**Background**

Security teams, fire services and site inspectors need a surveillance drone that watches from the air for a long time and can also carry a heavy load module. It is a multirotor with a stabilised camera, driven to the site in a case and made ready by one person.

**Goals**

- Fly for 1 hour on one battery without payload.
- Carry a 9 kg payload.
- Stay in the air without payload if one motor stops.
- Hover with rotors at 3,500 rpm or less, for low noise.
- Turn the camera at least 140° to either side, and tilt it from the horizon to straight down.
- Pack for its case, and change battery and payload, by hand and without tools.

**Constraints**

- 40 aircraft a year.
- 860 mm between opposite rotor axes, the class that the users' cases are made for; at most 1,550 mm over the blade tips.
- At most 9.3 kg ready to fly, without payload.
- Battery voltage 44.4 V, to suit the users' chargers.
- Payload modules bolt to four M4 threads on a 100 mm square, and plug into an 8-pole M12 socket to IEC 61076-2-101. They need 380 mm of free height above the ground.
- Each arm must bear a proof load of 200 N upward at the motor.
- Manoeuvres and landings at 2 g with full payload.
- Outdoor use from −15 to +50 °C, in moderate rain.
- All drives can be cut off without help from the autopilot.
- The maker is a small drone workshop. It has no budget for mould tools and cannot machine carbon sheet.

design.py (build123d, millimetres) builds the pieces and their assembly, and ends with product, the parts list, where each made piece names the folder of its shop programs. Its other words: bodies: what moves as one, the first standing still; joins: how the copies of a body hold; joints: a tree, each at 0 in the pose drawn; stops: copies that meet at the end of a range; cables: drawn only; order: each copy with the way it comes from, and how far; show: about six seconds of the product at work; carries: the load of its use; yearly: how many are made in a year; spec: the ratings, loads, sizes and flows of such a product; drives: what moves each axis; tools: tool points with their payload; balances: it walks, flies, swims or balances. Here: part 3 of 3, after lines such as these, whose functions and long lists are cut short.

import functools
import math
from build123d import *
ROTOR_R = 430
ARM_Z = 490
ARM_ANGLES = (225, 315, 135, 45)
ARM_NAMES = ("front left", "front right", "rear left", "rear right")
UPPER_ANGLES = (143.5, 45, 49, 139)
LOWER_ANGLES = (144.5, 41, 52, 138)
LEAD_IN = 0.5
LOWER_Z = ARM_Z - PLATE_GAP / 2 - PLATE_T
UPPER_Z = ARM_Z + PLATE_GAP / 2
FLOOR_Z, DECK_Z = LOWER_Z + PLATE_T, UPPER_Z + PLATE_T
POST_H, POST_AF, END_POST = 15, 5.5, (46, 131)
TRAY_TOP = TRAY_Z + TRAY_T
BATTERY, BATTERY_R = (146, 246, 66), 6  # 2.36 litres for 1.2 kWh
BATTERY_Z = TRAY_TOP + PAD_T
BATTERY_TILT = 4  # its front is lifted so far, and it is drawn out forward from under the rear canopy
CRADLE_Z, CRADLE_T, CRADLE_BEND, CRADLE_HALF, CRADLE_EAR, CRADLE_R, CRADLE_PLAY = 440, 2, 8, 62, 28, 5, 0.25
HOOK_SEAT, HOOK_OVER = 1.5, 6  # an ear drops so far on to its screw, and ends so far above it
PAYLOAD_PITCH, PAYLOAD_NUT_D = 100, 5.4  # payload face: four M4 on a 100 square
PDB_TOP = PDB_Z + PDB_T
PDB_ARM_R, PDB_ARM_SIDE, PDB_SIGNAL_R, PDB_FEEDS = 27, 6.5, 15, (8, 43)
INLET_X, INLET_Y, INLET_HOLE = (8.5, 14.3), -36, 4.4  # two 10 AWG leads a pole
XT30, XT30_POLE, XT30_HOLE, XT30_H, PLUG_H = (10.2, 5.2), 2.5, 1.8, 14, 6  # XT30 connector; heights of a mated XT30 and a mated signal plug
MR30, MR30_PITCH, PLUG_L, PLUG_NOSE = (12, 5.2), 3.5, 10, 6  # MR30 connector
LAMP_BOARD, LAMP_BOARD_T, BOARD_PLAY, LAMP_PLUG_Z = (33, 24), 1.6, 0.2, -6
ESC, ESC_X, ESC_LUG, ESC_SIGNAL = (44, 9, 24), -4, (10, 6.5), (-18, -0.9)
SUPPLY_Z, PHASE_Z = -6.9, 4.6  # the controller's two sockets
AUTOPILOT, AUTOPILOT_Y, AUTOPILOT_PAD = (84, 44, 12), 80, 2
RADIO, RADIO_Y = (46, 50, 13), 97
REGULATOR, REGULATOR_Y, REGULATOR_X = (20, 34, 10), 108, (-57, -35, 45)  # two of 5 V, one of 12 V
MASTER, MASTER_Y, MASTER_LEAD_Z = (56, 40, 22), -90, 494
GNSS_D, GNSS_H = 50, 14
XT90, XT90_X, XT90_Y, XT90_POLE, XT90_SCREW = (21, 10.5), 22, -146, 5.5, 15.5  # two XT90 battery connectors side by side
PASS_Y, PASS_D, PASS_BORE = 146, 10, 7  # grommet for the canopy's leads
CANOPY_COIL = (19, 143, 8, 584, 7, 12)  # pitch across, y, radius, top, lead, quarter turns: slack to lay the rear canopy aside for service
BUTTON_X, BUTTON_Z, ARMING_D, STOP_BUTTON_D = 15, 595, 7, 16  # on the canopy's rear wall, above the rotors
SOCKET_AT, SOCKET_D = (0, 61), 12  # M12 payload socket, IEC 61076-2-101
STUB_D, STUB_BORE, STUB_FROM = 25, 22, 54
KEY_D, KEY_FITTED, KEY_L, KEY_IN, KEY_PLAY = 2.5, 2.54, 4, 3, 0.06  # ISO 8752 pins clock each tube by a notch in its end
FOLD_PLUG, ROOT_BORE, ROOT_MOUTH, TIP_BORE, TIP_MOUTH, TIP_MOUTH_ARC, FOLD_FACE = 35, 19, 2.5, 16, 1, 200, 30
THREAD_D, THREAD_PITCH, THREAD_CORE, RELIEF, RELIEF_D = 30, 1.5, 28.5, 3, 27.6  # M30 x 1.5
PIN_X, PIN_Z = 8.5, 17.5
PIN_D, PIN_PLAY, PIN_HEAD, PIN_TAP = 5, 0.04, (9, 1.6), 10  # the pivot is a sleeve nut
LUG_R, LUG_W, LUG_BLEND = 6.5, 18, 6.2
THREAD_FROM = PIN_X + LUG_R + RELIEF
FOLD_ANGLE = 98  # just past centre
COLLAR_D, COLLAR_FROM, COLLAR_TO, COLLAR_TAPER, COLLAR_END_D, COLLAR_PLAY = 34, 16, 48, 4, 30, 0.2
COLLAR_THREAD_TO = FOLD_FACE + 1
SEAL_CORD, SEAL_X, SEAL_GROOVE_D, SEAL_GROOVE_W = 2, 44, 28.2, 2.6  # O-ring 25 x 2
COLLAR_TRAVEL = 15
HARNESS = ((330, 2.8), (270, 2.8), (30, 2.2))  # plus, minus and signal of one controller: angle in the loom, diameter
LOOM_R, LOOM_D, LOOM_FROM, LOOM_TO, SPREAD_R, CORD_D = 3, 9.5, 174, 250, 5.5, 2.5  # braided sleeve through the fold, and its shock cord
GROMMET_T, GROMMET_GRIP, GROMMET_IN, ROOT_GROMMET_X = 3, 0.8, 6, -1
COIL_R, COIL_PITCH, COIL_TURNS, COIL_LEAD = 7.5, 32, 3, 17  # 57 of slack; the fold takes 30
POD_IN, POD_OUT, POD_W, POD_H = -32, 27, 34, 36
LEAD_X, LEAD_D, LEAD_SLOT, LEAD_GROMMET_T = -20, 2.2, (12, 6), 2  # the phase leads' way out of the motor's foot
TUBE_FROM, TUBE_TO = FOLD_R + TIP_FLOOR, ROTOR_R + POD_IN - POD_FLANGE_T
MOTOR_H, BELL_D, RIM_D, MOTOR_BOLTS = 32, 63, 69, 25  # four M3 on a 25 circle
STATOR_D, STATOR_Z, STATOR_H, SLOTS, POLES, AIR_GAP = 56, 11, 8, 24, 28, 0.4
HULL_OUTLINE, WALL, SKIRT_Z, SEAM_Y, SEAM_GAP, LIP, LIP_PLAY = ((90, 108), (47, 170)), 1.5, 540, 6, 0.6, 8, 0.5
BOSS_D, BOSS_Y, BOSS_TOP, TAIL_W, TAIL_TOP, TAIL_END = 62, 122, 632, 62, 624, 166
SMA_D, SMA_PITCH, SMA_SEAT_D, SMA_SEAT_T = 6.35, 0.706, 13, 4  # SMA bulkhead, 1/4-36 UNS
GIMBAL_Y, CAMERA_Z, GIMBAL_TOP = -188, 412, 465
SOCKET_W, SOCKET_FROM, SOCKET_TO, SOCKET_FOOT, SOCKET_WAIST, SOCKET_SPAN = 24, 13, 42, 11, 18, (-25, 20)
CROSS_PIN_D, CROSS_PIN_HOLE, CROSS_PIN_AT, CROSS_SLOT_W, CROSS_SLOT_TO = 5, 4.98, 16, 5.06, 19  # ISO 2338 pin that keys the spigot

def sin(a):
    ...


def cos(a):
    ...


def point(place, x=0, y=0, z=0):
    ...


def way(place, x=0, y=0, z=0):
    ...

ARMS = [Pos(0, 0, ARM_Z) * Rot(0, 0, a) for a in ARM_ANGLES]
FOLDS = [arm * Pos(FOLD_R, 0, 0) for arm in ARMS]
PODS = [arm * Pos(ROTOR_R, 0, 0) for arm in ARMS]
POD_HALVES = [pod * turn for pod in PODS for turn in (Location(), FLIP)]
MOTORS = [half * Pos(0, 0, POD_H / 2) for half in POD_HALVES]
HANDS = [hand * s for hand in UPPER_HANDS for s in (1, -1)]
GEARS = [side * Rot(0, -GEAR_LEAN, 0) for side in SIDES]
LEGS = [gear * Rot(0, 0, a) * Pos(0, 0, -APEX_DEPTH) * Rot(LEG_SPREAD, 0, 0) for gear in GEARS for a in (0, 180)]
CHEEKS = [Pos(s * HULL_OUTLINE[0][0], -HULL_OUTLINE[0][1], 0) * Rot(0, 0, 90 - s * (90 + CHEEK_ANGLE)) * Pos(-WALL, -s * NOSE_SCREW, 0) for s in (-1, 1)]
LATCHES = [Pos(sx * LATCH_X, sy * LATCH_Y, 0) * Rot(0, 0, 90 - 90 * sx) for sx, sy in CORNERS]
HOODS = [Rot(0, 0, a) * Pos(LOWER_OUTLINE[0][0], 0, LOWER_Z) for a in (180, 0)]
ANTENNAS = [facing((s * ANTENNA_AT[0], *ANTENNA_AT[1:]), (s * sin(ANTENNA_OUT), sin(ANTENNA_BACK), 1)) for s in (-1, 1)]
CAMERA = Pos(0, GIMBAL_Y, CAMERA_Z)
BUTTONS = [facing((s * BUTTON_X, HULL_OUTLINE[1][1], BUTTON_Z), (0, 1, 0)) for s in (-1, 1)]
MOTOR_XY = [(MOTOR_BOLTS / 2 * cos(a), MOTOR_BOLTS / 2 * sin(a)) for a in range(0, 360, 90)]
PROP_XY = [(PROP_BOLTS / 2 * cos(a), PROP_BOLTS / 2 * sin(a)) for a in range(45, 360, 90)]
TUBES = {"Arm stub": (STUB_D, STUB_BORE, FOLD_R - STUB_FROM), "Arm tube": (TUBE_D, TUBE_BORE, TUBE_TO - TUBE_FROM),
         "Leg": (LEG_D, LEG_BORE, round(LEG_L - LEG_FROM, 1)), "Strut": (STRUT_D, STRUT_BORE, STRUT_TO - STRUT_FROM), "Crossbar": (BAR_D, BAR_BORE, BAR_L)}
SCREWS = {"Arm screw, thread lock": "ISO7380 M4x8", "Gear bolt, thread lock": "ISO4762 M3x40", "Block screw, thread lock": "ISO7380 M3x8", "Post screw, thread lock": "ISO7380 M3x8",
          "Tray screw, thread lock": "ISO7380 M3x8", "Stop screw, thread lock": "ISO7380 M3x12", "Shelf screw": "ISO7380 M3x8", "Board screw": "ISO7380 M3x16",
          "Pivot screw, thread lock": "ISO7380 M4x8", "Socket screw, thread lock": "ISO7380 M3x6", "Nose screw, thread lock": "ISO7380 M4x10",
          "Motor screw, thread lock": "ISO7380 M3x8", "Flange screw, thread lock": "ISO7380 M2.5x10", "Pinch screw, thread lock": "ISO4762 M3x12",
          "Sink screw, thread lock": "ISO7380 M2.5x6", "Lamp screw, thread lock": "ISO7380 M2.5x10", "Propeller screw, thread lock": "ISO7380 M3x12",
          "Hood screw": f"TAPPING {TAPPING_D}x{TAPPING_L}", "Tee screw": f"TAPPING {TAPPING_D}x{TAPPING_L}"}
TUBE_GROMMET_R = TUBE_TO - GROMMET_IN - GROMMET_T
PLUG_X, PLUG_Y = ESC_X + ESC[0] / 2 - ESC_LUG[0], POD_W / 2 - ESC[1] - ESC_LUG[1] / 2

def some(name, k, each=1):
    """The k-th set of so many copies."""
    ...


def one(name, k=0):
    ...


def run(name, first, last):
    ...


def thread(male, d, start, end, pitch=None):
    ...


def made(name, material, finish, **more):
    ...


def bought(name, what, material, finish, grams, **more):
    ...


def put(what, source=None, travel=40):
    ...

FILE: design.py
UP, DOWN, FORE, AFT, RIGHT = [0, 0, 1], [0, 0, -1], [0, -1, 0], [0, 1, 0], [1, 0, 0]
ALU, ALU_7075 = "aluminium 6061-T6", "aluminium 7075-T6"
LAMINATE = "phenolic laminate"
ANODISED, CARBON, DYED, FITTINGS, PALE = "#151618 anodised", "#262728 plastic", "#2a2b2a plastic", "#383838 plastic", "#85837e plastic"
MOTOR = "brushless outrunner motor 6008, 170 rpm/V, 24 slots 28 poles, 44.4 V 30 A, sensorless"
GIMBAL = "three-axis gimbal camera 12 V 5 W, brushless motors with magnetic encoders"
ANTENNA = "stalk antenna 2.4 GHz, 50 ohm, SMA bulkhead"
XT90_PAIR = "XT90 connector pair, 90 A lasting, 120 A peak: panel socket with M3 nuts in its flange, and plug"
CONTROLLER = "potted speed controller 12S 40 A with input capacitors, isolated DShot input, fused lamp output, and its XT30 and MR30 plugs"
ROTOR_NAMES = [f"{arm} {level} rotor" for arm in ARM_NAMES for level in ("upper", "lower")]
PROPELLERS = [one("Propeller CCW" if hand > 0 else "Propeller CW", HANDS[:m].count(hand)) for m, hand in enumerate(HANDS)]

pieces = {
    **made("Lower plate", ALU_7075, ANODISED), **made("Upper plate", ALU_7075, ANODISED), **made("Battery tray", LAMINATE, CARBON), **made("Gimbal shelf", ALU_7075, ANODISED),
    **made("Arm socket", ALU, ANODISED), **made("Latch block", ALU, ANODISED), **made("Cradle block", ALU, ANODISED), **made("Nose hanger", ALU, ANODISED),
    **made("Gear socket", ALU, ANODISED), **made("Strut spigot", ALU_7075, ANODISED), **made("Payload cradle", ALU, ANODISED),
    **made("Propeller washer", "aluminium 5052-H32", "aluminium"),
    **made("Fold root", ALU_7075, ANODISED, threads=[thread(True, THREAD_D, (FOLD_FACE, 0, 0), (THREAD_FROM, 0, 0), THREAD_PITCH)]),
    **made("Lock collar", ALU, ANODISED, threads=[thread(False, THREAD_D, (COLLAR_FROM, 0, 0), (COLLAR_THREAD_TO, 0, 0), THREAD_PITCH)]),
    **made("Fold tip", ALU_7075, ANODISED), **made("Pod clamp", ALU, ANODISED), **made("Motor plate", ALU, ANODISED), **made("Heat sink", ALU, ANODISED),
    **made("Front canopy", "PA12", DYED), **made("Rear canopy", "PA12", DYED), **made("Nose", "PA12", DYED), **made("Battery stop", "PA12", DYED), **made("Gear brace", "PA12", DYED),
    **made("Leg fitting", "PA12", FITTINGS), **made("Leg tee", "PA12", FITTINGS), **made("Strut tee", "PA12", FITTINGS), **made("Foot", "PA12", DYED),
    **made("Lamp cover", "PA12", "white plastic"), **made("Lamp guard", "PA12", PALE), **made("Side hood", "PA12", PALE),
    **made("Canopy gasket", "foam", "black rubber"), **made("Grip pad", "rubber EPDM", "black rubber"), **made("Autopilot isolator", "foam", "black rubber"),
    **made("Root grommet", "rubber EPDM", "black rubber"), **made("Tube grommet", "rubber EPDM", "black rubber"), **made("Lead grommet", "rubber EPDM", "black rubber"),
    **made("Distribution board", "FR4", "green plastic"), **made("Lamp board", "FR4", "white plastic"),
    **{name: {"bought": f"roll-wrapped carbon fibre tube {d} x {inside}, cut to the drawing, {length} long", "material": "carbon fibre", "finish": CARBON,
              "grams": round(1.55e-3 * math.pi / 4 * (d * d - inside * inside) * length, 1)} for name, (d, inside, length) in TUBES.items()},
    **bought("Motor base", MOTOR, "aluminium", ANODISED, 30, threads=[thread(False, 3, (x, y, 0), (x, y, 6.5)) for x, y in MOTOR_XY]),
    **bought("Motor stator", MOTOR, "electrical steel", "steel", 62), **bought("Motor winding", MOTOR, "copper", "copper", 48),
    **bought("Motor magnets", MOTOR, "steel", "steel", 36), **bought("Motor shaft", MOTOR, "stainless steel 420", "steel", 8),
    **bought("Motor bell", MOTOR, "aluminium", ANODISED, 30, threads=[thread(False, 3, (x, y, MOTOR_H), (x, y, MOTOR_H - 6)) for x, y in PROP_XY]),
    **bought("Motor bearing outer ring", MOTOR, "stainless steel 420", "steel", 2), **bought("Motor bearing inner ring", MOTOR, "stainless steel 420", "steel", 1),
    **bought("Propeller CCW", "carbon propeller 21 x 6.3 inch, anticlockwise", "carbon fibre", "#3c3c3c plastic", 40),
    **bought("Propeller CW", "carbon propeller 21 x 6.3 inch, clockwise", "carbon fibre", "#3c3c3c plastic", 40),
    **bought("Speed controller", CONTROLLER, "aluminium", "black plastic", 27),
    **bought("Supply plug", CONTROLLER, "PA6", "yellow plastic", 1), **bought("Phase plug", CONTROLLER, "PA6", "yellow plastic", 1.3),
    **bought("Battery", "lithium battery 12S 44.4 V 27 Ah with delayed-trip protection board and thermistor", "lithium cells", "#30343c plastic", 4500),
    **bought("Battery strap", "hook-and-loop battery strap 20 x 500", "fabric", "black plastic", 7),
    **bought("Battery socket", XT90_PAIR, "PA6", "yellow plastic", 10, threads=[thread(False, 3, (x, 0, 0), (x, 0, 4)) for x in (-XT90_SCREW, XT90_SCREW)]),
    **bought("Tray grommet", "rubber grommet, 7 bore, for a 10 hole in 2 mm plate", "rubber EPDM", "black rubber", 0.5),
    **bought("Battery plug", XT90_PAIR, "PA6", "yellow plastic", 8),
    **bought("Master switch", "solid-state master switch 60 V 300 A with pre-charge, delayed short-circuit trip, Hall current sensor, stop and kill inputs", "aluminium", ANODISED, 70),
    **bought("Motor fuse", "surface-mount fuse 40 A 75 V DC, 10.1 x 3.1 x 3.1", "FR4", "white plastic", 0.3),
    **bought("Regulator 5 V", "step-down regulator 60 V to 5 V 3 A", "aluminium", "blue plastic", 12),
    **bought("Regulator 12 V", "step-down regulator 60 V to 12 V 5 A, fused", "aluminium", "blue plastic", 14),
    **bought("Autopilot", "autopilot 5 V 2.5 W with redundant gyros, accelerometers and barometer", "PC-ABS", "#45484c plastic", 36),
    **bought("Mesh radio", "mesh radio 2.4 GHz 12 V 8 W, two antenna ports", "aluminium", ANODISED, 55),
    **bought("Satellite receiver", "GNSS receiver with compass 5 V 1 W", "ABS", "black plastic", 32),
    **bought("Payload socket", "M12 panel socket, 8 poles, 12 V 2 A", "brass", "steel", 12, threads=[thread(True, SOCKET_D, (0, 0, 10), (0, 0, 0), 1)]),
    **bought("Payload socket nut", "panel nut M12 x 1", "brass", "steel", 2, threads=[thread(False, SOCKET_D, (0, 0, 0), (0, 0, 3), 1)]),
    **bought("Antenna", ANTENNA, "ABS", "black plastic", 10, threads=[thread(True, SMA_D, (0, 0, -12), (0, 0, 0), SMA_PITCH)]),
    **bought("Antenna sleeve", ANTENNA, "aluminium", "chrome", 5),
    **bought("Antenna nut", "SMA bulkhead nut 1/4-36", "brass", "brass", 0.5, threads=[thread(False, SMA_D, (0, 0, 0), (0, 0, 2), SMA_PITCH)]),
    **bought("Gimbal base", GIMBAL, "aluminium", "#2c2d32 plastic", 32),
    **bought("Gimbal pan arm", GIMBAL, "aluminium", "#2c2d32 plastic", 24), **bought("Gimbal roll arm", GIMBAL, "aluminium", "#2c2d32 plastic", 17),
    **bought("Gimbal camera", GIMBAL, "aluminium", "#2c2d32 plastic", 22),
    **bought("Gimbal damper", "hollow silicone damping ball 11 x 10, 0.35 N/mm, for 5 holes", "silicone", "black rubber", 0.6),
    **bought("Frame spacer", "aluminium spacer 6 x 3.2 x 30", "aluminium", ANODISED, 1.6),
    **bought("Board spacer", "nylon spacer 6 x 3.2 x 5", "PA6", "white plastic", 0.1),
    **bought("Tray post", "aluminium hexagon standoff M3 x 15, tapped through", "aluminium", "aluminium", 0.9, threads=[thread(False, 3, (0, 0, 0), (0, 0, POST_H))]),

    **bought("Thumb screw", "knurled thumb screw DIN 464 M4 x 10, aluminium, with polyamide locking patch", "aluminium", ANODISED, 3, threads=[thread(True, 4, (0, 0, -10), (0, 0, 0))]),
    **bought("Arming switch", "panel push button M7, 5 V 0.5 A", "PA6", "red plastic", 3, threads=[thread(True, 7, (0, 0, 6), (0, 0, 0), 0.75)]),
    **bought("Stop button", "latching mushroom stop button M16, IP65, opening contact 60 V 1 A", "PA6", "red plastic", 10, threads=[thread(True, STOP_BUTTON_D, (0, 0, -10), (0, 0, 0), 1)]),
    **bought("Stop button nut", "panel nut M16 x 1", "PA6", "black plastic", 0.5, threads=[thread(False, STOP_BUTTON_D, (0, 0, 0), (0, 0, 3), 1)]),
    **bought("Switch nut", "panel nut M7 x 0.75", "brass", "steel", 0.7, threads=[thread(False, 7, (0, 0, 0), (0, 0, 2), 0.75)]),
    "Lock nut": {"bought": "ISO10511 M3", "material": "stainless steel 304"}, "Payload nut": {"bought": "CLINCH M4"},
    "Cross pin": {"bought": f"ISO2338 {CROSS_PIN_D}x{SOCKET_W}", "material": "stainless steel 304"},
    **bought("Clocking pin", f"slotted spring pin ISO 8752 {KEY_D} x {KEY_L}", "stainless spring steel 301", "steel", 0.1),
    **bought("Fold pivot", "sleeve nut M4, barrel 5 x 17.5, with hexagon socket", "stainless steel 304", "blackened steel", 2.3,
             threads=[thread(False, 4, (0, 0, LEAD_IN - LUG_W), (0, 0, LEAD_IN - LUG_W + PIN_TAP))]),
    **bought("Friction washer", "vulcanised fibre friction washer 5.2 x 10 x 0.5", LAMINATE, "black plastic", 0.05),
    **bought("Spring washer", "conical spring washer DIN 6796 M4", "stainless spring steel 301", "blackened steel", 0.4),
    "Collar seal": {"bought": f"ORING {STUB_D}x{SEAL_CORD}", "material": "rubber EPDM"},
    **{name: {"bought": size, "material": "stainless steel 304", "finish": "steel" if name.startswith("Propeller") else "blackened steel"} for name, size in SCREWS.items()},
}


def stator_parts(m):
    return [one(n, m) for n in ("Motor base", "Motor stator", "Motor winding")] + some("Motor bearing outer ring", m, 2)


def rotor_parts(m):
    return [one(n, m) for n in ("Motor shaft", "Motor magnets", "Motor bell")] + some("Motor bearing inner ring", m, 2)


def outer_arm(k):
    sets = {"Fold tip": 1, "Arm tube": 1, "Tube grommet": 1, "Pod clamp": 1, "Pinch screw, thread lock": 1, "Motor plate": 2, "Flange screw, thread lock": 4, "Heat sink": 2, "Speed controller": 2,
            "Supply plug": 2, "Phase plug": 2, "Lead grommet": 2, "Sink screw, thread lock": 8, "Lamp board": 1, "Lamp cover": 1, "Lamp screw, thread lock": 4, "Motor screw, thread lock": 8}
    return [c for name, each in sets.items() for c in some(name, k, each)] + keys(k)[2:] + stator_parts(2 * k) + stator_parts(2 * k + 1) + ["Lamp guard-1"] * (k == 1)


def keys(k):
    """An arm's clocking pins: in socket, fold root, fold tip and pod clamp."""
    return [one("Clocking pin", 4 * i + k) for i in range(4)]


UNSCREWED = 360 * COLLAR_TRAVEL / THREAD_PITCH
PARKED = (-55, -55, -45, 20)  # blades against their arm, so that the folded rotors pass each other and the antennas
PARK = {name: round(HANDS[m] * (ARM_ANGLES[m // 2] + PARKED[m // 2] - (UPPER_ANGLES, LOWER_ANGLES)[m % 2][m // 2]) % 180) for m, name in enumerate(ROTOR_NAMES)}
bodies = {"frame": ["Lower plate-1"], "camera pan": ["Gimbal pan arm-1"], "camera roll": ["Gimbal roll arm-1"], "camera": ["Gimbal camera-1"]}
joints, stops, drives = [], [], []
for k, name in enumerate(ARM_NAMES):
    bodies[f"{name} arm"] = outer_arm(k)
    bodies[f"{name} collar"] = [one("Lock collar", k), one("Collar seal", k)]
    joints += [{"name": f"{name} fold", "type": "hinge", "on": "frame", "moves": f"{name} arm", "at": point(FOLDS[k], PIN_X, 0, PIN_Z), "axis": way(FOLDS[k], y=-1),
                "range": [0, FOLD_ANGLE], "after": {f"{name} lock": UNSCREWED, ROTOR_NAMES[2 * k]: PARK[ROTOR_NAMES[2 * k]]},
                "holds_by": [one("Friction washer", 2 * k), one("Fold tip", k)]},
               # The collar rides on the arm, but its thread is the root's: it screws for 13 mm, and slides the rest of the way
               {"name": f"{name} lock", "type": "screw", "on": f"{name} arm", "moves": f"{name} collar", "at": point(FOLDS[k], FOLD_FACE), "axis": way(FOLDS[k], 1),
                "pitch": THREAD_PITCH, "range": [0, UNSCREWED], "comes_out": True, "holds_by": [one("Collar seal", k), one("Fold tip", k)]}]
    stops += [{"joint": f"{name} fold", "at": at, "between": [one("Fold tip", k), one("Fold root", k)]} for at in (0, FOLD_ANGLE)]
    stops.append({"joint": f"{name} lock", "at": 0, "between": [one("Lock collar", k), one("Fold tip", k)]})
for m, name in enumerate(ROTOR_NAMES):
    bodies[name] = rotor_parts(m) + [PROPELLERS[m], one("Propeller washer", m)] + some("Propeller screw, thread lock", m, 4)
    joints.append({"name": name, "type": "hinge", "on": f"{ARM_NAMES[m // 2]} arm", "moves": name, "at": point(MOTORS[m], z=STATOR_Z), "axis": [0, 0, HANDS[m]]})
    drives.append({"joint": name, "by": [one("Motor stator", m), one("Motor magnets", m)], "rated": 0.85, "peak": 1.6, "speed": 36000, "brake": False})
for name, carrier, body, axis, limits, by, torque in (
        ("camera pan", "frame", "camera pan", UP, [-160, 160], ["Gimbal base-1", "Gimbal pan arm-1"], 0.04),
        ("camera roll", "camera pan", "camera roll", [0, 1, 0], [-35, 35], ["Gimbal pan arm-1", "Gimbal roll arm-1"], 0.03),
        ("camera tilt", "camera roll", "camera", [-1, 0, 0], [-90, 25], ["Gimbal roll arm-1", "Gimbal camera-1"], 0.03)):
    at = point(CAMERA, *{"camera pan": (0, 0, 31), "camera roll": (0, 29, 0), "camera tilt": (-19, 0, 0)}[name])
    joints.append({"name": name, "type": "hinge", "on": carrier, "moves": body, "at": at, "axis": axis, "range": limits})
    drives.append({"joint": name, "by": by, "rated": torque, "peak": 2 * torque, "speed": 120, "brake": False})

# Radio, regulators, master switch and speed controllers are bonded to bare metal with heat-conducting adhesive, the lamp boards with silicone, the other units with acrylic foam tape.
# The payload nuts are of the hardened kind, and clinch into the sheet. The motor fuses are soldered to their board
joins = [["Lamp guard-1", "Lamp cover-2", "glue"], ["Canopy gasket-1", "Nose-1", "glue"], ["Satellite receiver-1", "Rear canopy-1", "glue"],
         ["Autopilot isolator-1", "Upper plate-1", "glue"], ["Autopilot-1", "Autopilot isolator-1", "glue"],
         *[[c, "Lower plate-1", "glue"] for c in ("Regulator 5 V-1", "Regulator 5 V-2", "Regulator 12 V-1", "Master switch-1", "Mesh radio-1")],
         *[[c, "Battery tray-1", "glue"] for c in run("Grip pad", 1, 2)], *[[c, "Payload cradle-1", "press"] for c in run("Payload nut", 1, 4)],
         *[[one("Motor fuse", m), "Distribution board-1", "glue"] for m in range(8)],
         *[[one("Speed controller", m), one("Heat sink", m), "glue"] for m in range(8)], *[[one("Lead grommet", m), one("Motor plate", m), "press"] for m in range(8)]]
for k in range(4):
    joins += [[one("Arm stub", k), one("Arm socket", k), "glue"], [one("Fold root", k), one("Arm stub", k), "glue"], [one("Arm tube", k), one("Fold tip", k), "glue"],
              *[[pin, one(n, k), "press"] for pin, n in zip(keys(k), ("Arm socket", "Fold root", "Fold tip", "Pod clamp"))],
              [one("Pod clamp", k), one("Arm tube", k), "clamp"], [one("Root grommet", k), one("Fold root", k), "press"], [one("Tube grommet", k), one("Arm tube", k), "press"],
              [one("Lamp board", k), one("Lamp cover", k), "glue"],
              *[[one("Leg", k), c, "glue"] for c in (one("Leg fitting", k // 2), one("Leg tee", k), one("Foot", k))], [one("Crossbar", k // 2), one("Leg tee", k), "glue"]]
for k in range(2):
    joins += [[one("Strut", k), one(n, k), "glue"] for n in ("Strut spigot", "Leg fitting", "Strut tee")] + [[one("Crossbar", k), one("Strut tee", k), "glue"]]
    joins += [[c, one("Gear brace", k), "glue"] for c in some("Frame spacer", k, 4)] + [[one("Cross pin", k), one("Gear socket", k), "press"]]


def arm_steps(k):
    """Each drive is wired on its open plate and flank, and two of them close into a pod. The inner and the outer half of the arm are built aside."""
    out, back, steps = way(PODS[k], 1), way(PODS[k], -1), []
    pod, last = [put(one("Pod clamp", k))], []
    for m in (2 * k, 2 * k + 1):
        inside, side, sink = way(MOTORS[m], z=-1), way(POD_HALVES[m], y=1), some("Sink screw, thread lock", m, 4)
        steps += [{"group": f"plate {m + 1}", "steps": [put(one("Motor plate", m)), put(one("Lead grommet", m), way(MOTORS[m], z=1), 10)]},
                  {"group": f"flank {m + 1}", "steps": [put(one("Heat sink", m)), put(one("Speed controller", m), way(POD_HALVES[m], y=-1), 30)]},
                  {"group": f"drive {m + 1}", "steps": [put(stator_parts(m) + rotor_parts(m)), put(f"@plate {m + 1}", inside, 20), put(some("Motor screw, thread lock", m, 4), inside, 20),
                                                        put(f"@flank {m + 1}", side), put(sink[1::2], side, 30), put(one("Phase plug", m), back, 10), put(one("Supply plug", m), back, 10)]}]
        pod += [put(f"@drive {m + 1}", out, 80), put(some("Flange screw, thread lock", m, 2), back, 50)]
        last.append(put(sink[::2], side, 30))
    pod += last + [put(f"@lamp {k + 1}", out, 20), put(some("Lamp screw, thread lock", k, 4), out, 30)] + [put("Lamp guard-1", out, 30)] * (k == 1)
    socket_key, root_key, tip_key, pod_key = keys(k)
    return steps + [
        {"group": f"lamp {k + 1}", "steps": [put(one("Lamp cover", k)), put(one("Lamp board", k), back, 20)]},
        {"group": f"pod {k + 1}", "steps": pod},
        {"group": f"collar {k + 1}", "steps": [put(one("Lock collar", k)), put(one("Collar seal", k), out, 20)]},
        {"group": f"root {k + 1}", "steps": [put(one("Fold root", k)), put(root_key, DOWN, 10)]},
        {"group": f"inner arm {k + 1}", "steps": [put(one("Arm socket", k)), put(socket_key, DOWN, 10), put(one("Arm stub", k), out, 60), put(f"@root {k + 1}", out, 45)]},
        {"group": f"outer arm {k + 1}", "steps": [put(one("Fold tip", k)), put(tip_key, DOWN, 10), put(f"@collar {k + 1}", out, 70), put(one("Arm tube", k), out, 45),
                                                  put(one("Tube grommet", k), out, 20), put(f"@pod {k + 1}", out, 45), put(pod_key, way(PODS[k], y=-1), 10),
                                                  put(one("Pinch screw, thread lock", k), way(PODS[k], y=-1), 30)]}]


def fold_steps(k):
    """An outer arm goes on with its loom, which is plugged in through the hatch; it comes off the same way."""
    out, near, far = way(PODS[k], 1), way(PODS[k], y=-1), way(PODS[k], y=1)
    return [put(one("Root grommet", k), out), put(f"@outer arm {k + 1}", out), put(some("Friction washer", k, 2), UP, 20), put(one("Fold pivot", k), far, 30),
            put(one("Spring washer", k), near, 10), put(one("Pivot screw, thread lock", k), near, 20)]


def gear_steps(k):
    up, down = way(GEARS[k], z=1), way(GEARS[k], z=-1)
    steps = [put(one("Strut", k)), put(one("Leg fitting", k), up, 140), put(one("Strut spigot", k), up), put(one("Strut tee", k), down, 30), put(one("Crossbar", k), way(GEARS[k], y=1), 150)]
    for j, s in ((2 * k, 1), (2 * k + 1, -1)):
        steps += [put(one("Leg tee", j), way(GEARS[k], y=s), 30), put(one("Leg", j), way(LEGS[j], z=-1), 270), put(one("Foot", j), way(LEGS[j], z=-1), 30),
                  put(one("Tee screw", j), way(LEGS[j], 1), 20)]
    return {"group": f"leg frame {k + 1}", "steps": steps}


def block_screws(*numbers):
    return [c for n in numbers for c in some("Block screw, thread lock", n - 1, 2)]


HOOK_WAY = [[0, 0, HOOK_SEAT], [0, CRADLE_EAR / 2 + 4, 0], [0, 0, -60]]
BATTERY_HEEL = [0, BATTERY[1] / 2, BATTERY_Z]
order = [
    *[step for k in range(4) for step in arm_steps(k)], gear_steps(0), gear_steps(1),
    {"group": "deck", "steps": [put("Upper plate-1"), put(run("Latch block", 5, 6) + run("Tray post", 1, 6), UP), put(block_screws(5, 6) + run("Post screw, thread lock", 1, 6), DOWN)]},
    {"group": "tray", "steps": [put("Battery tray-1"), put(run("Latch block", 1, 4) + run("Grip pad", 1, 2) + run("Battery socket", 1, 2) + ["Tray grommet-1"], UP),
                                put(block_screws(1, 2, 3, 4) + run("Socket screw, thread lock", 1, 4), DOWN)]},
    *[{"group": f"brace {k + 1}", "steps": [put(one("Gear brace", k)), put(some("Frame spacer", k, 4), UP)]} for k in range(2)],
    *[{"group": f"gear socket {k + 1}", "steps": [put(one("Gear socket", k)), put(one("Cross pin", k), way(GEARS[k], y=-1), 30)]} for k in range(2)],
    {"group": "cradle", "steps": [put("Payload cradle-1"), put(run("Payload nut", 1, 4), UP)]},
    {"group": "board", "steps": [put("Distribution board-1"), put(run("Motor fuse", 1, 8), UP, 10)]},
    {"group": "gimbal", "steps": [put([one(f"Gimbal {n}") for n in ("base", "pan arm", "roll arm", "camera")]), put(run("Gimbal damper", 1, 4), UP, 20)]},
    {"group": "rear canopy", "steps": [put("Rear canopy-1"), put("Satellite receiver-1", DOWN, 110),
                                       *[step for k, p in enumerate(ANTENNAS) for step in (put([one("Antenna", k), one("Antenna sleeve", k)], way(p, z=1), 30), put(one("Antenna nut", k), way(p, z=-1), 90))],
                                       put("Stop button-1", AFT, 30), put("Stop button nut-1", FORE, 30), put("Arming switch-1", FORE, 30), put("Switch nut-1", AFT, 20)]},
    put("Lower plate-1"), put(run("Cradle block", 1, 4) + run("Nose hanger", 1, 2) + ["Payload socket-1"], DOWN), put(block_screws(7, 8, 9, 10, 11, 12) + ["Payload socket nut-1"], UP),
    put(["Gimbal shelf-1", "Regulator 5 V-1", "Regulator 5 V-2", "Regulator 12 V-1", "Master switch-1", "Mesh radio-1", *run("Board spacer", 1, 4)], UP), put("@board", UP),
    put(run("Shelf screw", 1, 4) + run("Board screw", 1, 4), UP), put(run("Lock nut", 1, 8), DOWN),
    *[step for k in range(4) for step in (put(f"@inner arm {k + 1}", UP, 60), put(some("Arm screw, thread lock", k, 4), DOWN))],
    put("@brace 1", UP), put("@brace 2", UP), put("@deck", UP, 60), put(run("Arm screw, thread lock", 17, 32), UP),
    put("@gear socket 1", DOWN), put("@gear socket 2", DOWN), put(run("Gear bolt, thread lock", 1, 8), UP, 70),
    *[put(one("Side hood", k), way(HOODS[k], 1), 20) for k in range(2)], put(run("Hood screw", 1, 4), DOWN),
    *[put(one("Thumb screw", k), way(LATCHES[k], 1), 20) for k in range(4)], {"put": ["@cradle"], "path": HOOK_WAY},
    *[step for k in range(2) for step in (put(f"@leg frame {k + 1}", way(GEARS[k], z=-1), 50), put(one("Thumb screw", 8 + k), way(GEARS[k], y=-1), 20))],
    *[step for k in range(4) for step in fold_steps(k)],
    put("Autopilot isolator-1", UP), put("Autopilot-1", UP), put("@tray", UP), put(run("Battery stop", 1, 2), UP),
    put(run("Tray screw, thread lock", 1, 2) + run("Stop screw, thread lock", 1, 4), UP), put("@gimbal", DOWN, 60),
    put("Nose-1", FORE, 110), *[put(some("Nose screw, thread lock", k, 2), way(CHEEKS[k], 1), 20) for k in range(2)], put("Canopy gasket-1", UP),
    put("@rear canopy", UP, 110), *[put(one("Thumb screw", 4 + k), way(LATCHES[k], 1), 20) for k in (2, 3)],
    {**put("Battery-1", [0, -cos(BATTERY_TILT), sin(BATTERY_TILT)], 310), "turn": {"at": BATTERY_HEEL, "axis": [-1, 0, 0], "angle": BATTERY_TILT}},
    {"put": run("Battery strap", 1, 2), "in_place": "threaded"}, put(run("Battery plug", 1, 2), UP, 70),
    put("Front canopy-1", UP, 110), *[put(one("Thumb screw", 4 + k), way(LATCHES[k], 1), 20) for k in (0, 1)],
    *[step for m in range(8) for side in [way(MOTORS[m], z=1)] for step in
      (put(PROPELLERS[m], side), put(one("Propeller washer", m), side, 20), put(some("Propeller screw, thread lock", m, 4), side, 20))],
]


def bent(d, *corners):
    """Points and directions along straight runs, with a bend of three diameters' radius at each corner."""
    corners = [Vector(*c) for c in corners]
    runs = [(b - a).normalized() for a, b in zip(corners, corners[1:])]
    found = [(corners[0], runs[0])]
    for corner, before, after in zip(corners[1:], runs, runs[1:]):
        reach = 3 * d * math.tan(math.radians(before.get_angle(after)) / 2)
        found += [(corner - before * reach, before), (corner + after * reach, after)]
    return found + [(corners[-1], runs[-1])]


def fixed(body, place, course):
    return [[body, point(place, *at), way(place, *along)] for at, along in course]


def cable(d, colour, through):
    return {"d": d, "finish": f"{colour} rubber", "through": through}


def lead(d, colour, *corners, body="frame", place=Location()):
    """A cable that stays on one body."""
    return cable(d, colour, fixed(body, place, bent(d, *corners)))


def ring(x, r, angle):
    return x, r * cos(angle), r * sin(angle)


def coil(angle):
    """The turns that a lead takes inside the outer tube. Folding the arm draws them out, and the shock cord draws them back."""
    count, step = 4 * COIL_TURNS, COIL_PITCH / 4
    turns = [(ring(LOOM_TO + COIL_LEAD + i * step, COIL_R, angle + 90 * i), ring(COIL_PITCH / math.tau / COIL_R, 1, angle + 90 * i + 90)) for i in range(1, count)]
    return [(ring(LOOM_TO, LOOM_R, angle), RIGHT), *turns, (ring(LOOM_TO + 2 * COIL_LEAD + count * step, SPREAD_R, angle), RIGHT)]


def arm_cables(k):
    """For each controller a supply pair and a signal lead, plugged in at both ends, and its motor's phase leads; the lamp's lead; the loom's sleeve and its shock cord."""
    arm, body, board, found = ARMS[k], f"{ARM_NAMES[k]} arm", PDB_TOP - ARM_Z, []
    mouth, face, grommet = PLUG_X - PLUG_L, POD_W / 2 - ESC[1], TUBE_GROMMET_R - ROTOR_R
    for s, half in zip((1, -1), POD_HALVES[2 * k:]):
        for (angle, d), colour, pole in zip(HARNESS, ("red", "black", "grey"), (1, -1, 0)):
            turned_angle, held = angle + 90 - 90 * s, [ring(x, SPREAD_R, angle) for x in (grommet, grommet + 5)]
            if pole:
                side, crest, level = s * PDB_ARM_SIDE + pole * XT30_POLE, board + XT30_H + 9, SUPPLY_Z + pole * XT30_POLE
                start = [(PDB_ARM_R, side, board + XT30_H), (PDB_ARM_R, side, crest), (PDB_ARM_R + 14, side, crest)]
                end = [(LEAD_X - 4, face - 2, level), (mouth - 6, face - 2, level), (mouth - 2, PLUG_Y, level), (mouth, PLUG_Y, level)]
            else:
                start = [(PDB_SIGNAL_R, s, board + PLUG_H), (PDB_SIGNAL_R, s, 6.8 + 1.2 * s), (PDB_ARM_R + 8, 0, 6.8 + 1.2 * s)]
                end = [(ESC_SIGNAL[0] - 9, -0.4, ESC_SIGNAL[1]), (ESC_SIGNAL[0], -0.4, ESC_SIGNAL[1]), (ESC_SIGNAL[0], face - 1.5, ESC_SIGNAL[1])]
            loom = [ring(x, LOOM_R, turned_angle) for x in (STUB_FROM, LOOM_FROM + 8, TUBE_FROM)]
            found.append(cable(d, colour, fixed("frame", arm, bent(d, *start, *loom[:2])) + fixed(body, arm, [(loom[2], RIGHT), *coil(turned_angle)]) + fixed(body, half, bent(d, *held, *end))))
        for i, colour in zip((-1, 0, 1), ("red", "yellow", "black")):
            level = PHASE_Z + i * MR30_PITCH
            found.append(lead(LEAD_D, colour, (mouth, PLUG_Y, level), (mouth - 3, PLUG_Y, level), (LEAD_X, i * LEAD_D, level), (LEAD_X, i * LEAD_D, POD_H / 2 + STATOR_Z - 3), body=body, place=half))
    x, y = POD_OUT - 2, face + ESC[1] / 2
    return found + [
        lead(1.5, "red", (ESC_X + ESC[0] / 2, y, -LAMP_PLUG_Z), (x, y, -LAMP_PLUG_Z), (x, -y, -LAMP_PLUG_Z), (x, -y, LAMP_PLUG_Z), (x, -3, LAMP_PLUG_Z), body=body, place=PODS[k]),
        cable(LOOM_D, "black", fixed("frame", arm, [((x, 0, 0), RIGHT) for x in (LOOM_FROM, LOOM_FROM + 8)]) + fixed(body, arm, [((x, 0, 0), RIGHT) for x in (TUBE_FROM, LOOM_TO)])),
        lead(CORD_D, "white", (LOOM_TO, 0, 0), (TUBE_GROMMET_R + GROMMET_T, 0, 0), body=body, place=arm)]


def canopy_lead(k, d, colour, start, level, *end):
    """From the rear canopy into the k-th hanging coil behind the battery, down through the tray's grommet to that level, and on."""
    pitch, y, r, top, rise, quarters = CANOPY_COIL
    x, s, low, hole = k * pitch, -1 if k > 0 else 1, top - rise * quarters / 4, (2.1 * sin(72 * k), PASS_Y - 2.1 * cos(72 * k))
    turns = [((x + s * r * sin(90 * i), y - r * cos(90 * i), top - rise * i / 4), (s * cos(90 * i), sin(90 * i), -rise / math.tau / r)) for i in range(1, quarters)]
    return cable(d, colour, fixed("frame", Location(), [*bent(d, *start, (x - 11 * s, y - r, top), (x, y - r, top)), *turns,
                                                        *bent(d, (x, y - r, low), (x + 11 * s, y - r, low), (*hole, TRAY_TOP + 10), (*hole, level), *end)]))


# Rails:
#   44.4 V: battery, 22 A in empty hover, 57 A at full load, 120 A at the motors' rated torque, 240 A at their peak. Two XT90 in parallel (10 AWG), master switch,
#     two 10 AWG leads a pole to the distribution board; from there an XT30 and a 16 AWG pair to each controller, 15 A lasting, 30 A peak.
#     Each of these branches has a 40 A fuse on the board. The master switch and the battery's protection board trip later, so that a short stops one motor only.
#   5 V: two regulators, 3 A each, each behind its own fuse; each has a lead to one of the autopilot's inputs, which feeds receiver and arming switch.
#   12 V: one regulator, 5 A, behind a third fuse; leads to mesh radio, gimbal and payload socket.
# Each signal lead and regulator lead is drawn as one cable that holds all its cores, supply and return, and ends in a latching keyed plug
# Each motor: three phase leads and an MR30 plug to its own 40 A speed controller, which senses and brakes it electrically; a signal lead from the autopilot by way of the board.
# Each lamp: 44.4 V from the upper controller's fused output. Gimbal motors and encoders: the gimbal's own driver, commanded over its data lead from the radio.
# CAN: autopilot to payload socket. Antennas: coaxial leads from the radio. The master switch reports the battery's current to the autopilot.
# Stop: the stop button's opening contact, and the radio's kill output, each open the master switch by a lead of their own and cut all drives without the autopilot.
#   The battery is plugged in with the button down, so the rotors are dead until the canopy is shut. The arming switch only lets the autopilot start them.
RUN_Z, REGULATOR_TOP, RADIO_TOP, MASTER_TOP, SOCKET_TOP = DECK_Z + 8, FLOOR_Z + REGULATOR[2], FLOOR_Z + RADIO[2], FLOOR_Z + MASTER[2], LOWER_Z + 10
PILOT_FRONT, PILOT_BACK, RADIO_BACK = AUTOPILOT_Y - AUTOPILOT[1] / 2, AUTOPILOT_Y + AUTOPILOT[1] / 2, RADIO_Y + RADIO[1] / 2
GIMBAL_FEED_Y, MASTER_PLUG_Y, UNDER_Z = GIMBAL_Y + 6, MASTER_Y + 10, UPPER_Z - 8
# Each loom is laid in its outer arm before the pod closes. The inlet leads are soldered to the board and potted on the bench, and screwed to the master switch; order has no step for it
cables = [c for k in range(4) for c in arm_cables(k)]
for s in (-1, 1):
    for pole, colour in ((-1, "red"), (1, "black")):
        x = s * (XT90_X + pole * XT90_POLE)  # both plus poles lie inward, so that the fields of the two pairs cancel
        cables += [lead(5, colour, (x, -BATTERY[1] / 2, TRAY_TOP + 50), (x, XT90_Y, TRAY_TOP + 50), (x, XT90_Y, TRAY_TOP + 26)),
                   lead(5, colour, (x, XT90_Y, TRAY_TOP - 8), (x, XT90_Y, MASTER_LEAD_Z), (0.75 * x, MASTER_Y - MASTER[1] / 2, MASTER_LEAD_Z))]
    cables += [lead(5, "red" if s > 0 else "black", (s * x, MASTER_Y + MASTER[1] / 2, MASTER_LEAD_Z), (s * x, INLET_Y - 3, MASTER_LEAD_Z), (s * x, INLET_Y, PDB_TOP)) for x in INLET_X]
    cables.append(canopy_lead(2 * s, 2, "brown", [point(ANTENNAS[s > 0], z=z) for z in (-12, -18)], RADIO_TOP - 6, (s * 8, RADIO_BACK + 8, RADIO_TOP - 6), (s * 8, RADIO_BACK, RADIO_TOP - 6)))
for i, x in zip((-1, 0, 1), REGULATOR_X):
    feed, inlet = (i * PDB_FEEDS[0], PDB_FEEDS[1]), (x, REGULATOR_Y - 12)
    cables.append(lead(2.5, "red", (*feed, PDB_TOP + PLUG_H), (*feed, UNDER_Z + 2), (*inlet, UNDER_Z + 2), (*inlet, REGULATOR_TOP)))
cables += [
    # regulators to autopilot, radio, payload socket and gimbal
    lead(2.5, "red", (REGULATOR_X[0], 121, REGULATOR_TOP), (REGULATOR_X[0], 121, UNDER_Z), (-22, 121, UNDER_Z), (-22, 121, RUN_Z), (-22, PILOT_BACK, RUN_Z)),
    lead(2.5, "red", (-30, 116, REGULATOR_TOP), (-30, 116, RUN_Z), (-30, PILOT_BACK, RUN_Z)),
    lead(2.5, "red", (REGULATOR_X[2] - REGULATOR[0] / 2, REGULATOR_Y, FLOOR_Z + 6), (RADIO[0] / 2, REGULATOR_Y, FLOOR_Z + 6)),
    lead(2.5, "red", (39, 103, REGULATOR_TOP), (39, 103, UNDER_Z - 3), (2, SOCKET_AT[1], UNDER_Z - 3), (2, SOCKET_AT[1], SOCKET_TOP)),
    lead(2.5, "red", (50, 114, REGULATOR_TOP), (50, 114, UNDER_Z), (30, 114, UNDER_Z), (30, 114, RUN_Z), (46, 114, RUN_Z), (46, -40, RUN_Z), (34, -112, RUN_Z), (34, -112, FLOOR_Z + 9),
         (4, -158, FLOOR_Z + 9), (4, GIMBAL_FEED_Y, FLOOR_Z + 9), (4, GIMBAL_FEED_Y, GIMBAL_TOP)),
    # radio to gimbal, master switch and autopilot
    lead(2, "grey", (14, 117, RADIO_TOP), (14, 117, RUN_Z - 3), (49, 117, RUN_Z - 3), (49, -40, RUN_Z - 3), (37.5, -112, RUN_Z - 3), (37.5, -112, FLOOR_Z + 6), (-4, -160, FLOOR_Z + 6),
         (-4, GIMBAL_FEED_Y, FLOOR_Z + 6), (-4, GIMBAL_FEED_Y, GIMBAL_TOP)),
    lead(1.6, "yellow", (-12, 112, RADIO_TOP), (-12, 112, RUN_Z - 4), (-46, 112, RUN_Z - 4), (-46, -40, RUN_Z - 4), (-20, MASTER_PLUG_Y, RUN_Z - 4), (-20, MASTER_PLUG_Y, MASTER_TOP)),
    lead(2, "grey", (8, PILOT_BACK, RUN_Z), (8, 112, RUN_Z), (8, 112, RADIO_TOP)),
    # autopilot to distribution board, master switch and payload socket
    lead(3, "grey", (0, 0, PDB_TOP + PLUG_H), (0, 0, RUN_Z), (0, PILOT_FRONT, RUN_Z)),
    lead(2, "grey", (12, MASTER_PLUG_Y, MASTER_TOP), (12, MASTER_PLUG_Y, RUN_Z + 3), (42, -40, RUN_Z + 3), (42, 30, RUN_Z + 3), (34, 44, RUN_Z + 3), (34, PILOT_FRONT, RUN_Z + 3)),
    lead(2, "grey", (-2, SOCKET_AT[1], SOCKET_TOP), (-2, SOCKET_AT[1], UNDER_Z), (-2, 116, UNDER_Z), (-2, 116, RUN_Z), (-2, PILOT_BACK, RUN_Z)),
    # satellite receiver, stop button and arming switch
    canopy_lead(0, 2.5, "black", [(-11, CANOPY_COIL[1] - CANOPY_COIL[2], BOSS_TOP - WALL - GNSS_H)], RUN_Z - 3, (3, PILOT_BACK, RUN_Z - 3)),
    canopy_lead(-1, 1.6, "yellow", [point(BUTTONS[0], z=-20), point(BUTTONS[0], z=-27), (-30, CANOPY_COIL[1] - CANOPY_COIL[2], BUTTON_Z)], RUN_Z,
                (-50, 118, RUN_Z), (-50, -40, RUN_Z), (-12, MASTER_PLUG_Y, RUN_Z), (-12, MASTER_PLUG_Y, MASTER_TOP)),
    canopy_lead(1, 1.6, "black", [point(BUTTONS[1], z=-WALL - 12), point(BUTTONS[1], z=-27), (30, CANOPY_COIL[1] - CANOPY_COIL[2], BUTTON_Z)], RUN_Z, (20, 125, RUN_Z), (20, PILOT_BACK, RUN_Z)),
]

product = {
    "name": "Coaxial eight-rotor surveillance drone, 860 mm", "yearly": 40, "balances": True,
    "pieces": pieces, "bodies": bodies, "joins": joins, "joints": joints, "stops": stops, "drives": drives, "cables": cables, "order": order,
    "tools": [{"on": "Payload cradle-1", "at": [0, 0, CRADLE_Z], "payload_kg": 9}],
    "carries": [{"on": ["Payload cradle-1"], "newtons": 88}],
    "show": [{"move": {**PARK, **{f"{name} lock": UNSCREWED for name in ARM_NAMES}}, "seconds": 0.5}, {"move": {f"{name} fold": FOLD_ANGLE for name in ARM_NAMES}, "seconds": 0.9},
             {"move": {f"{name} fold": 0 for name in ARM_NAMES}, "seconds": 0.9}, {"move": {f"{name} lock": 0 for name in ARM_NAMES}, "seconds": 0.5},
             {"move": {**dict.fromkeys(ROTOR_NAMES, 720), "camera tilt": -45}, "seconds": 1.1},
             {"move": {**dict.fromkeys(ROTOR_NAMES, 2160), "camera pan": 90, "camera roll": 20}, "seconds": 1.1, "steady": True},
             {"move": {**dict.fromkeys(ROTOR_NAMES, 3600), "camera pan": -90, "camera roll": -20, "camera tilt": -80}, "seconds": 1.1, "steady": True},
             {"move": {**dict.fromkeys(ROTOR_NAMES, 4320), "camera pan": 0, "camera roll": 0, "camera tilt": 0}, "seconds": 1.1}],
    "spec": {"grams": 4800 + 4500, "volts": 44.4, "watts": 1000, "run_hours": 1, "celsius": [-15, 50], "use": "outdoor", "rpm": 3500,
             "mates": [["Payload cradle-1", f"holes {PAYLOAD_PITCH}"]], "loads": [{"on": "Motor plate-1", "newtons": 200, "way": UP, "at": point(MOTORS[0])}]},
}
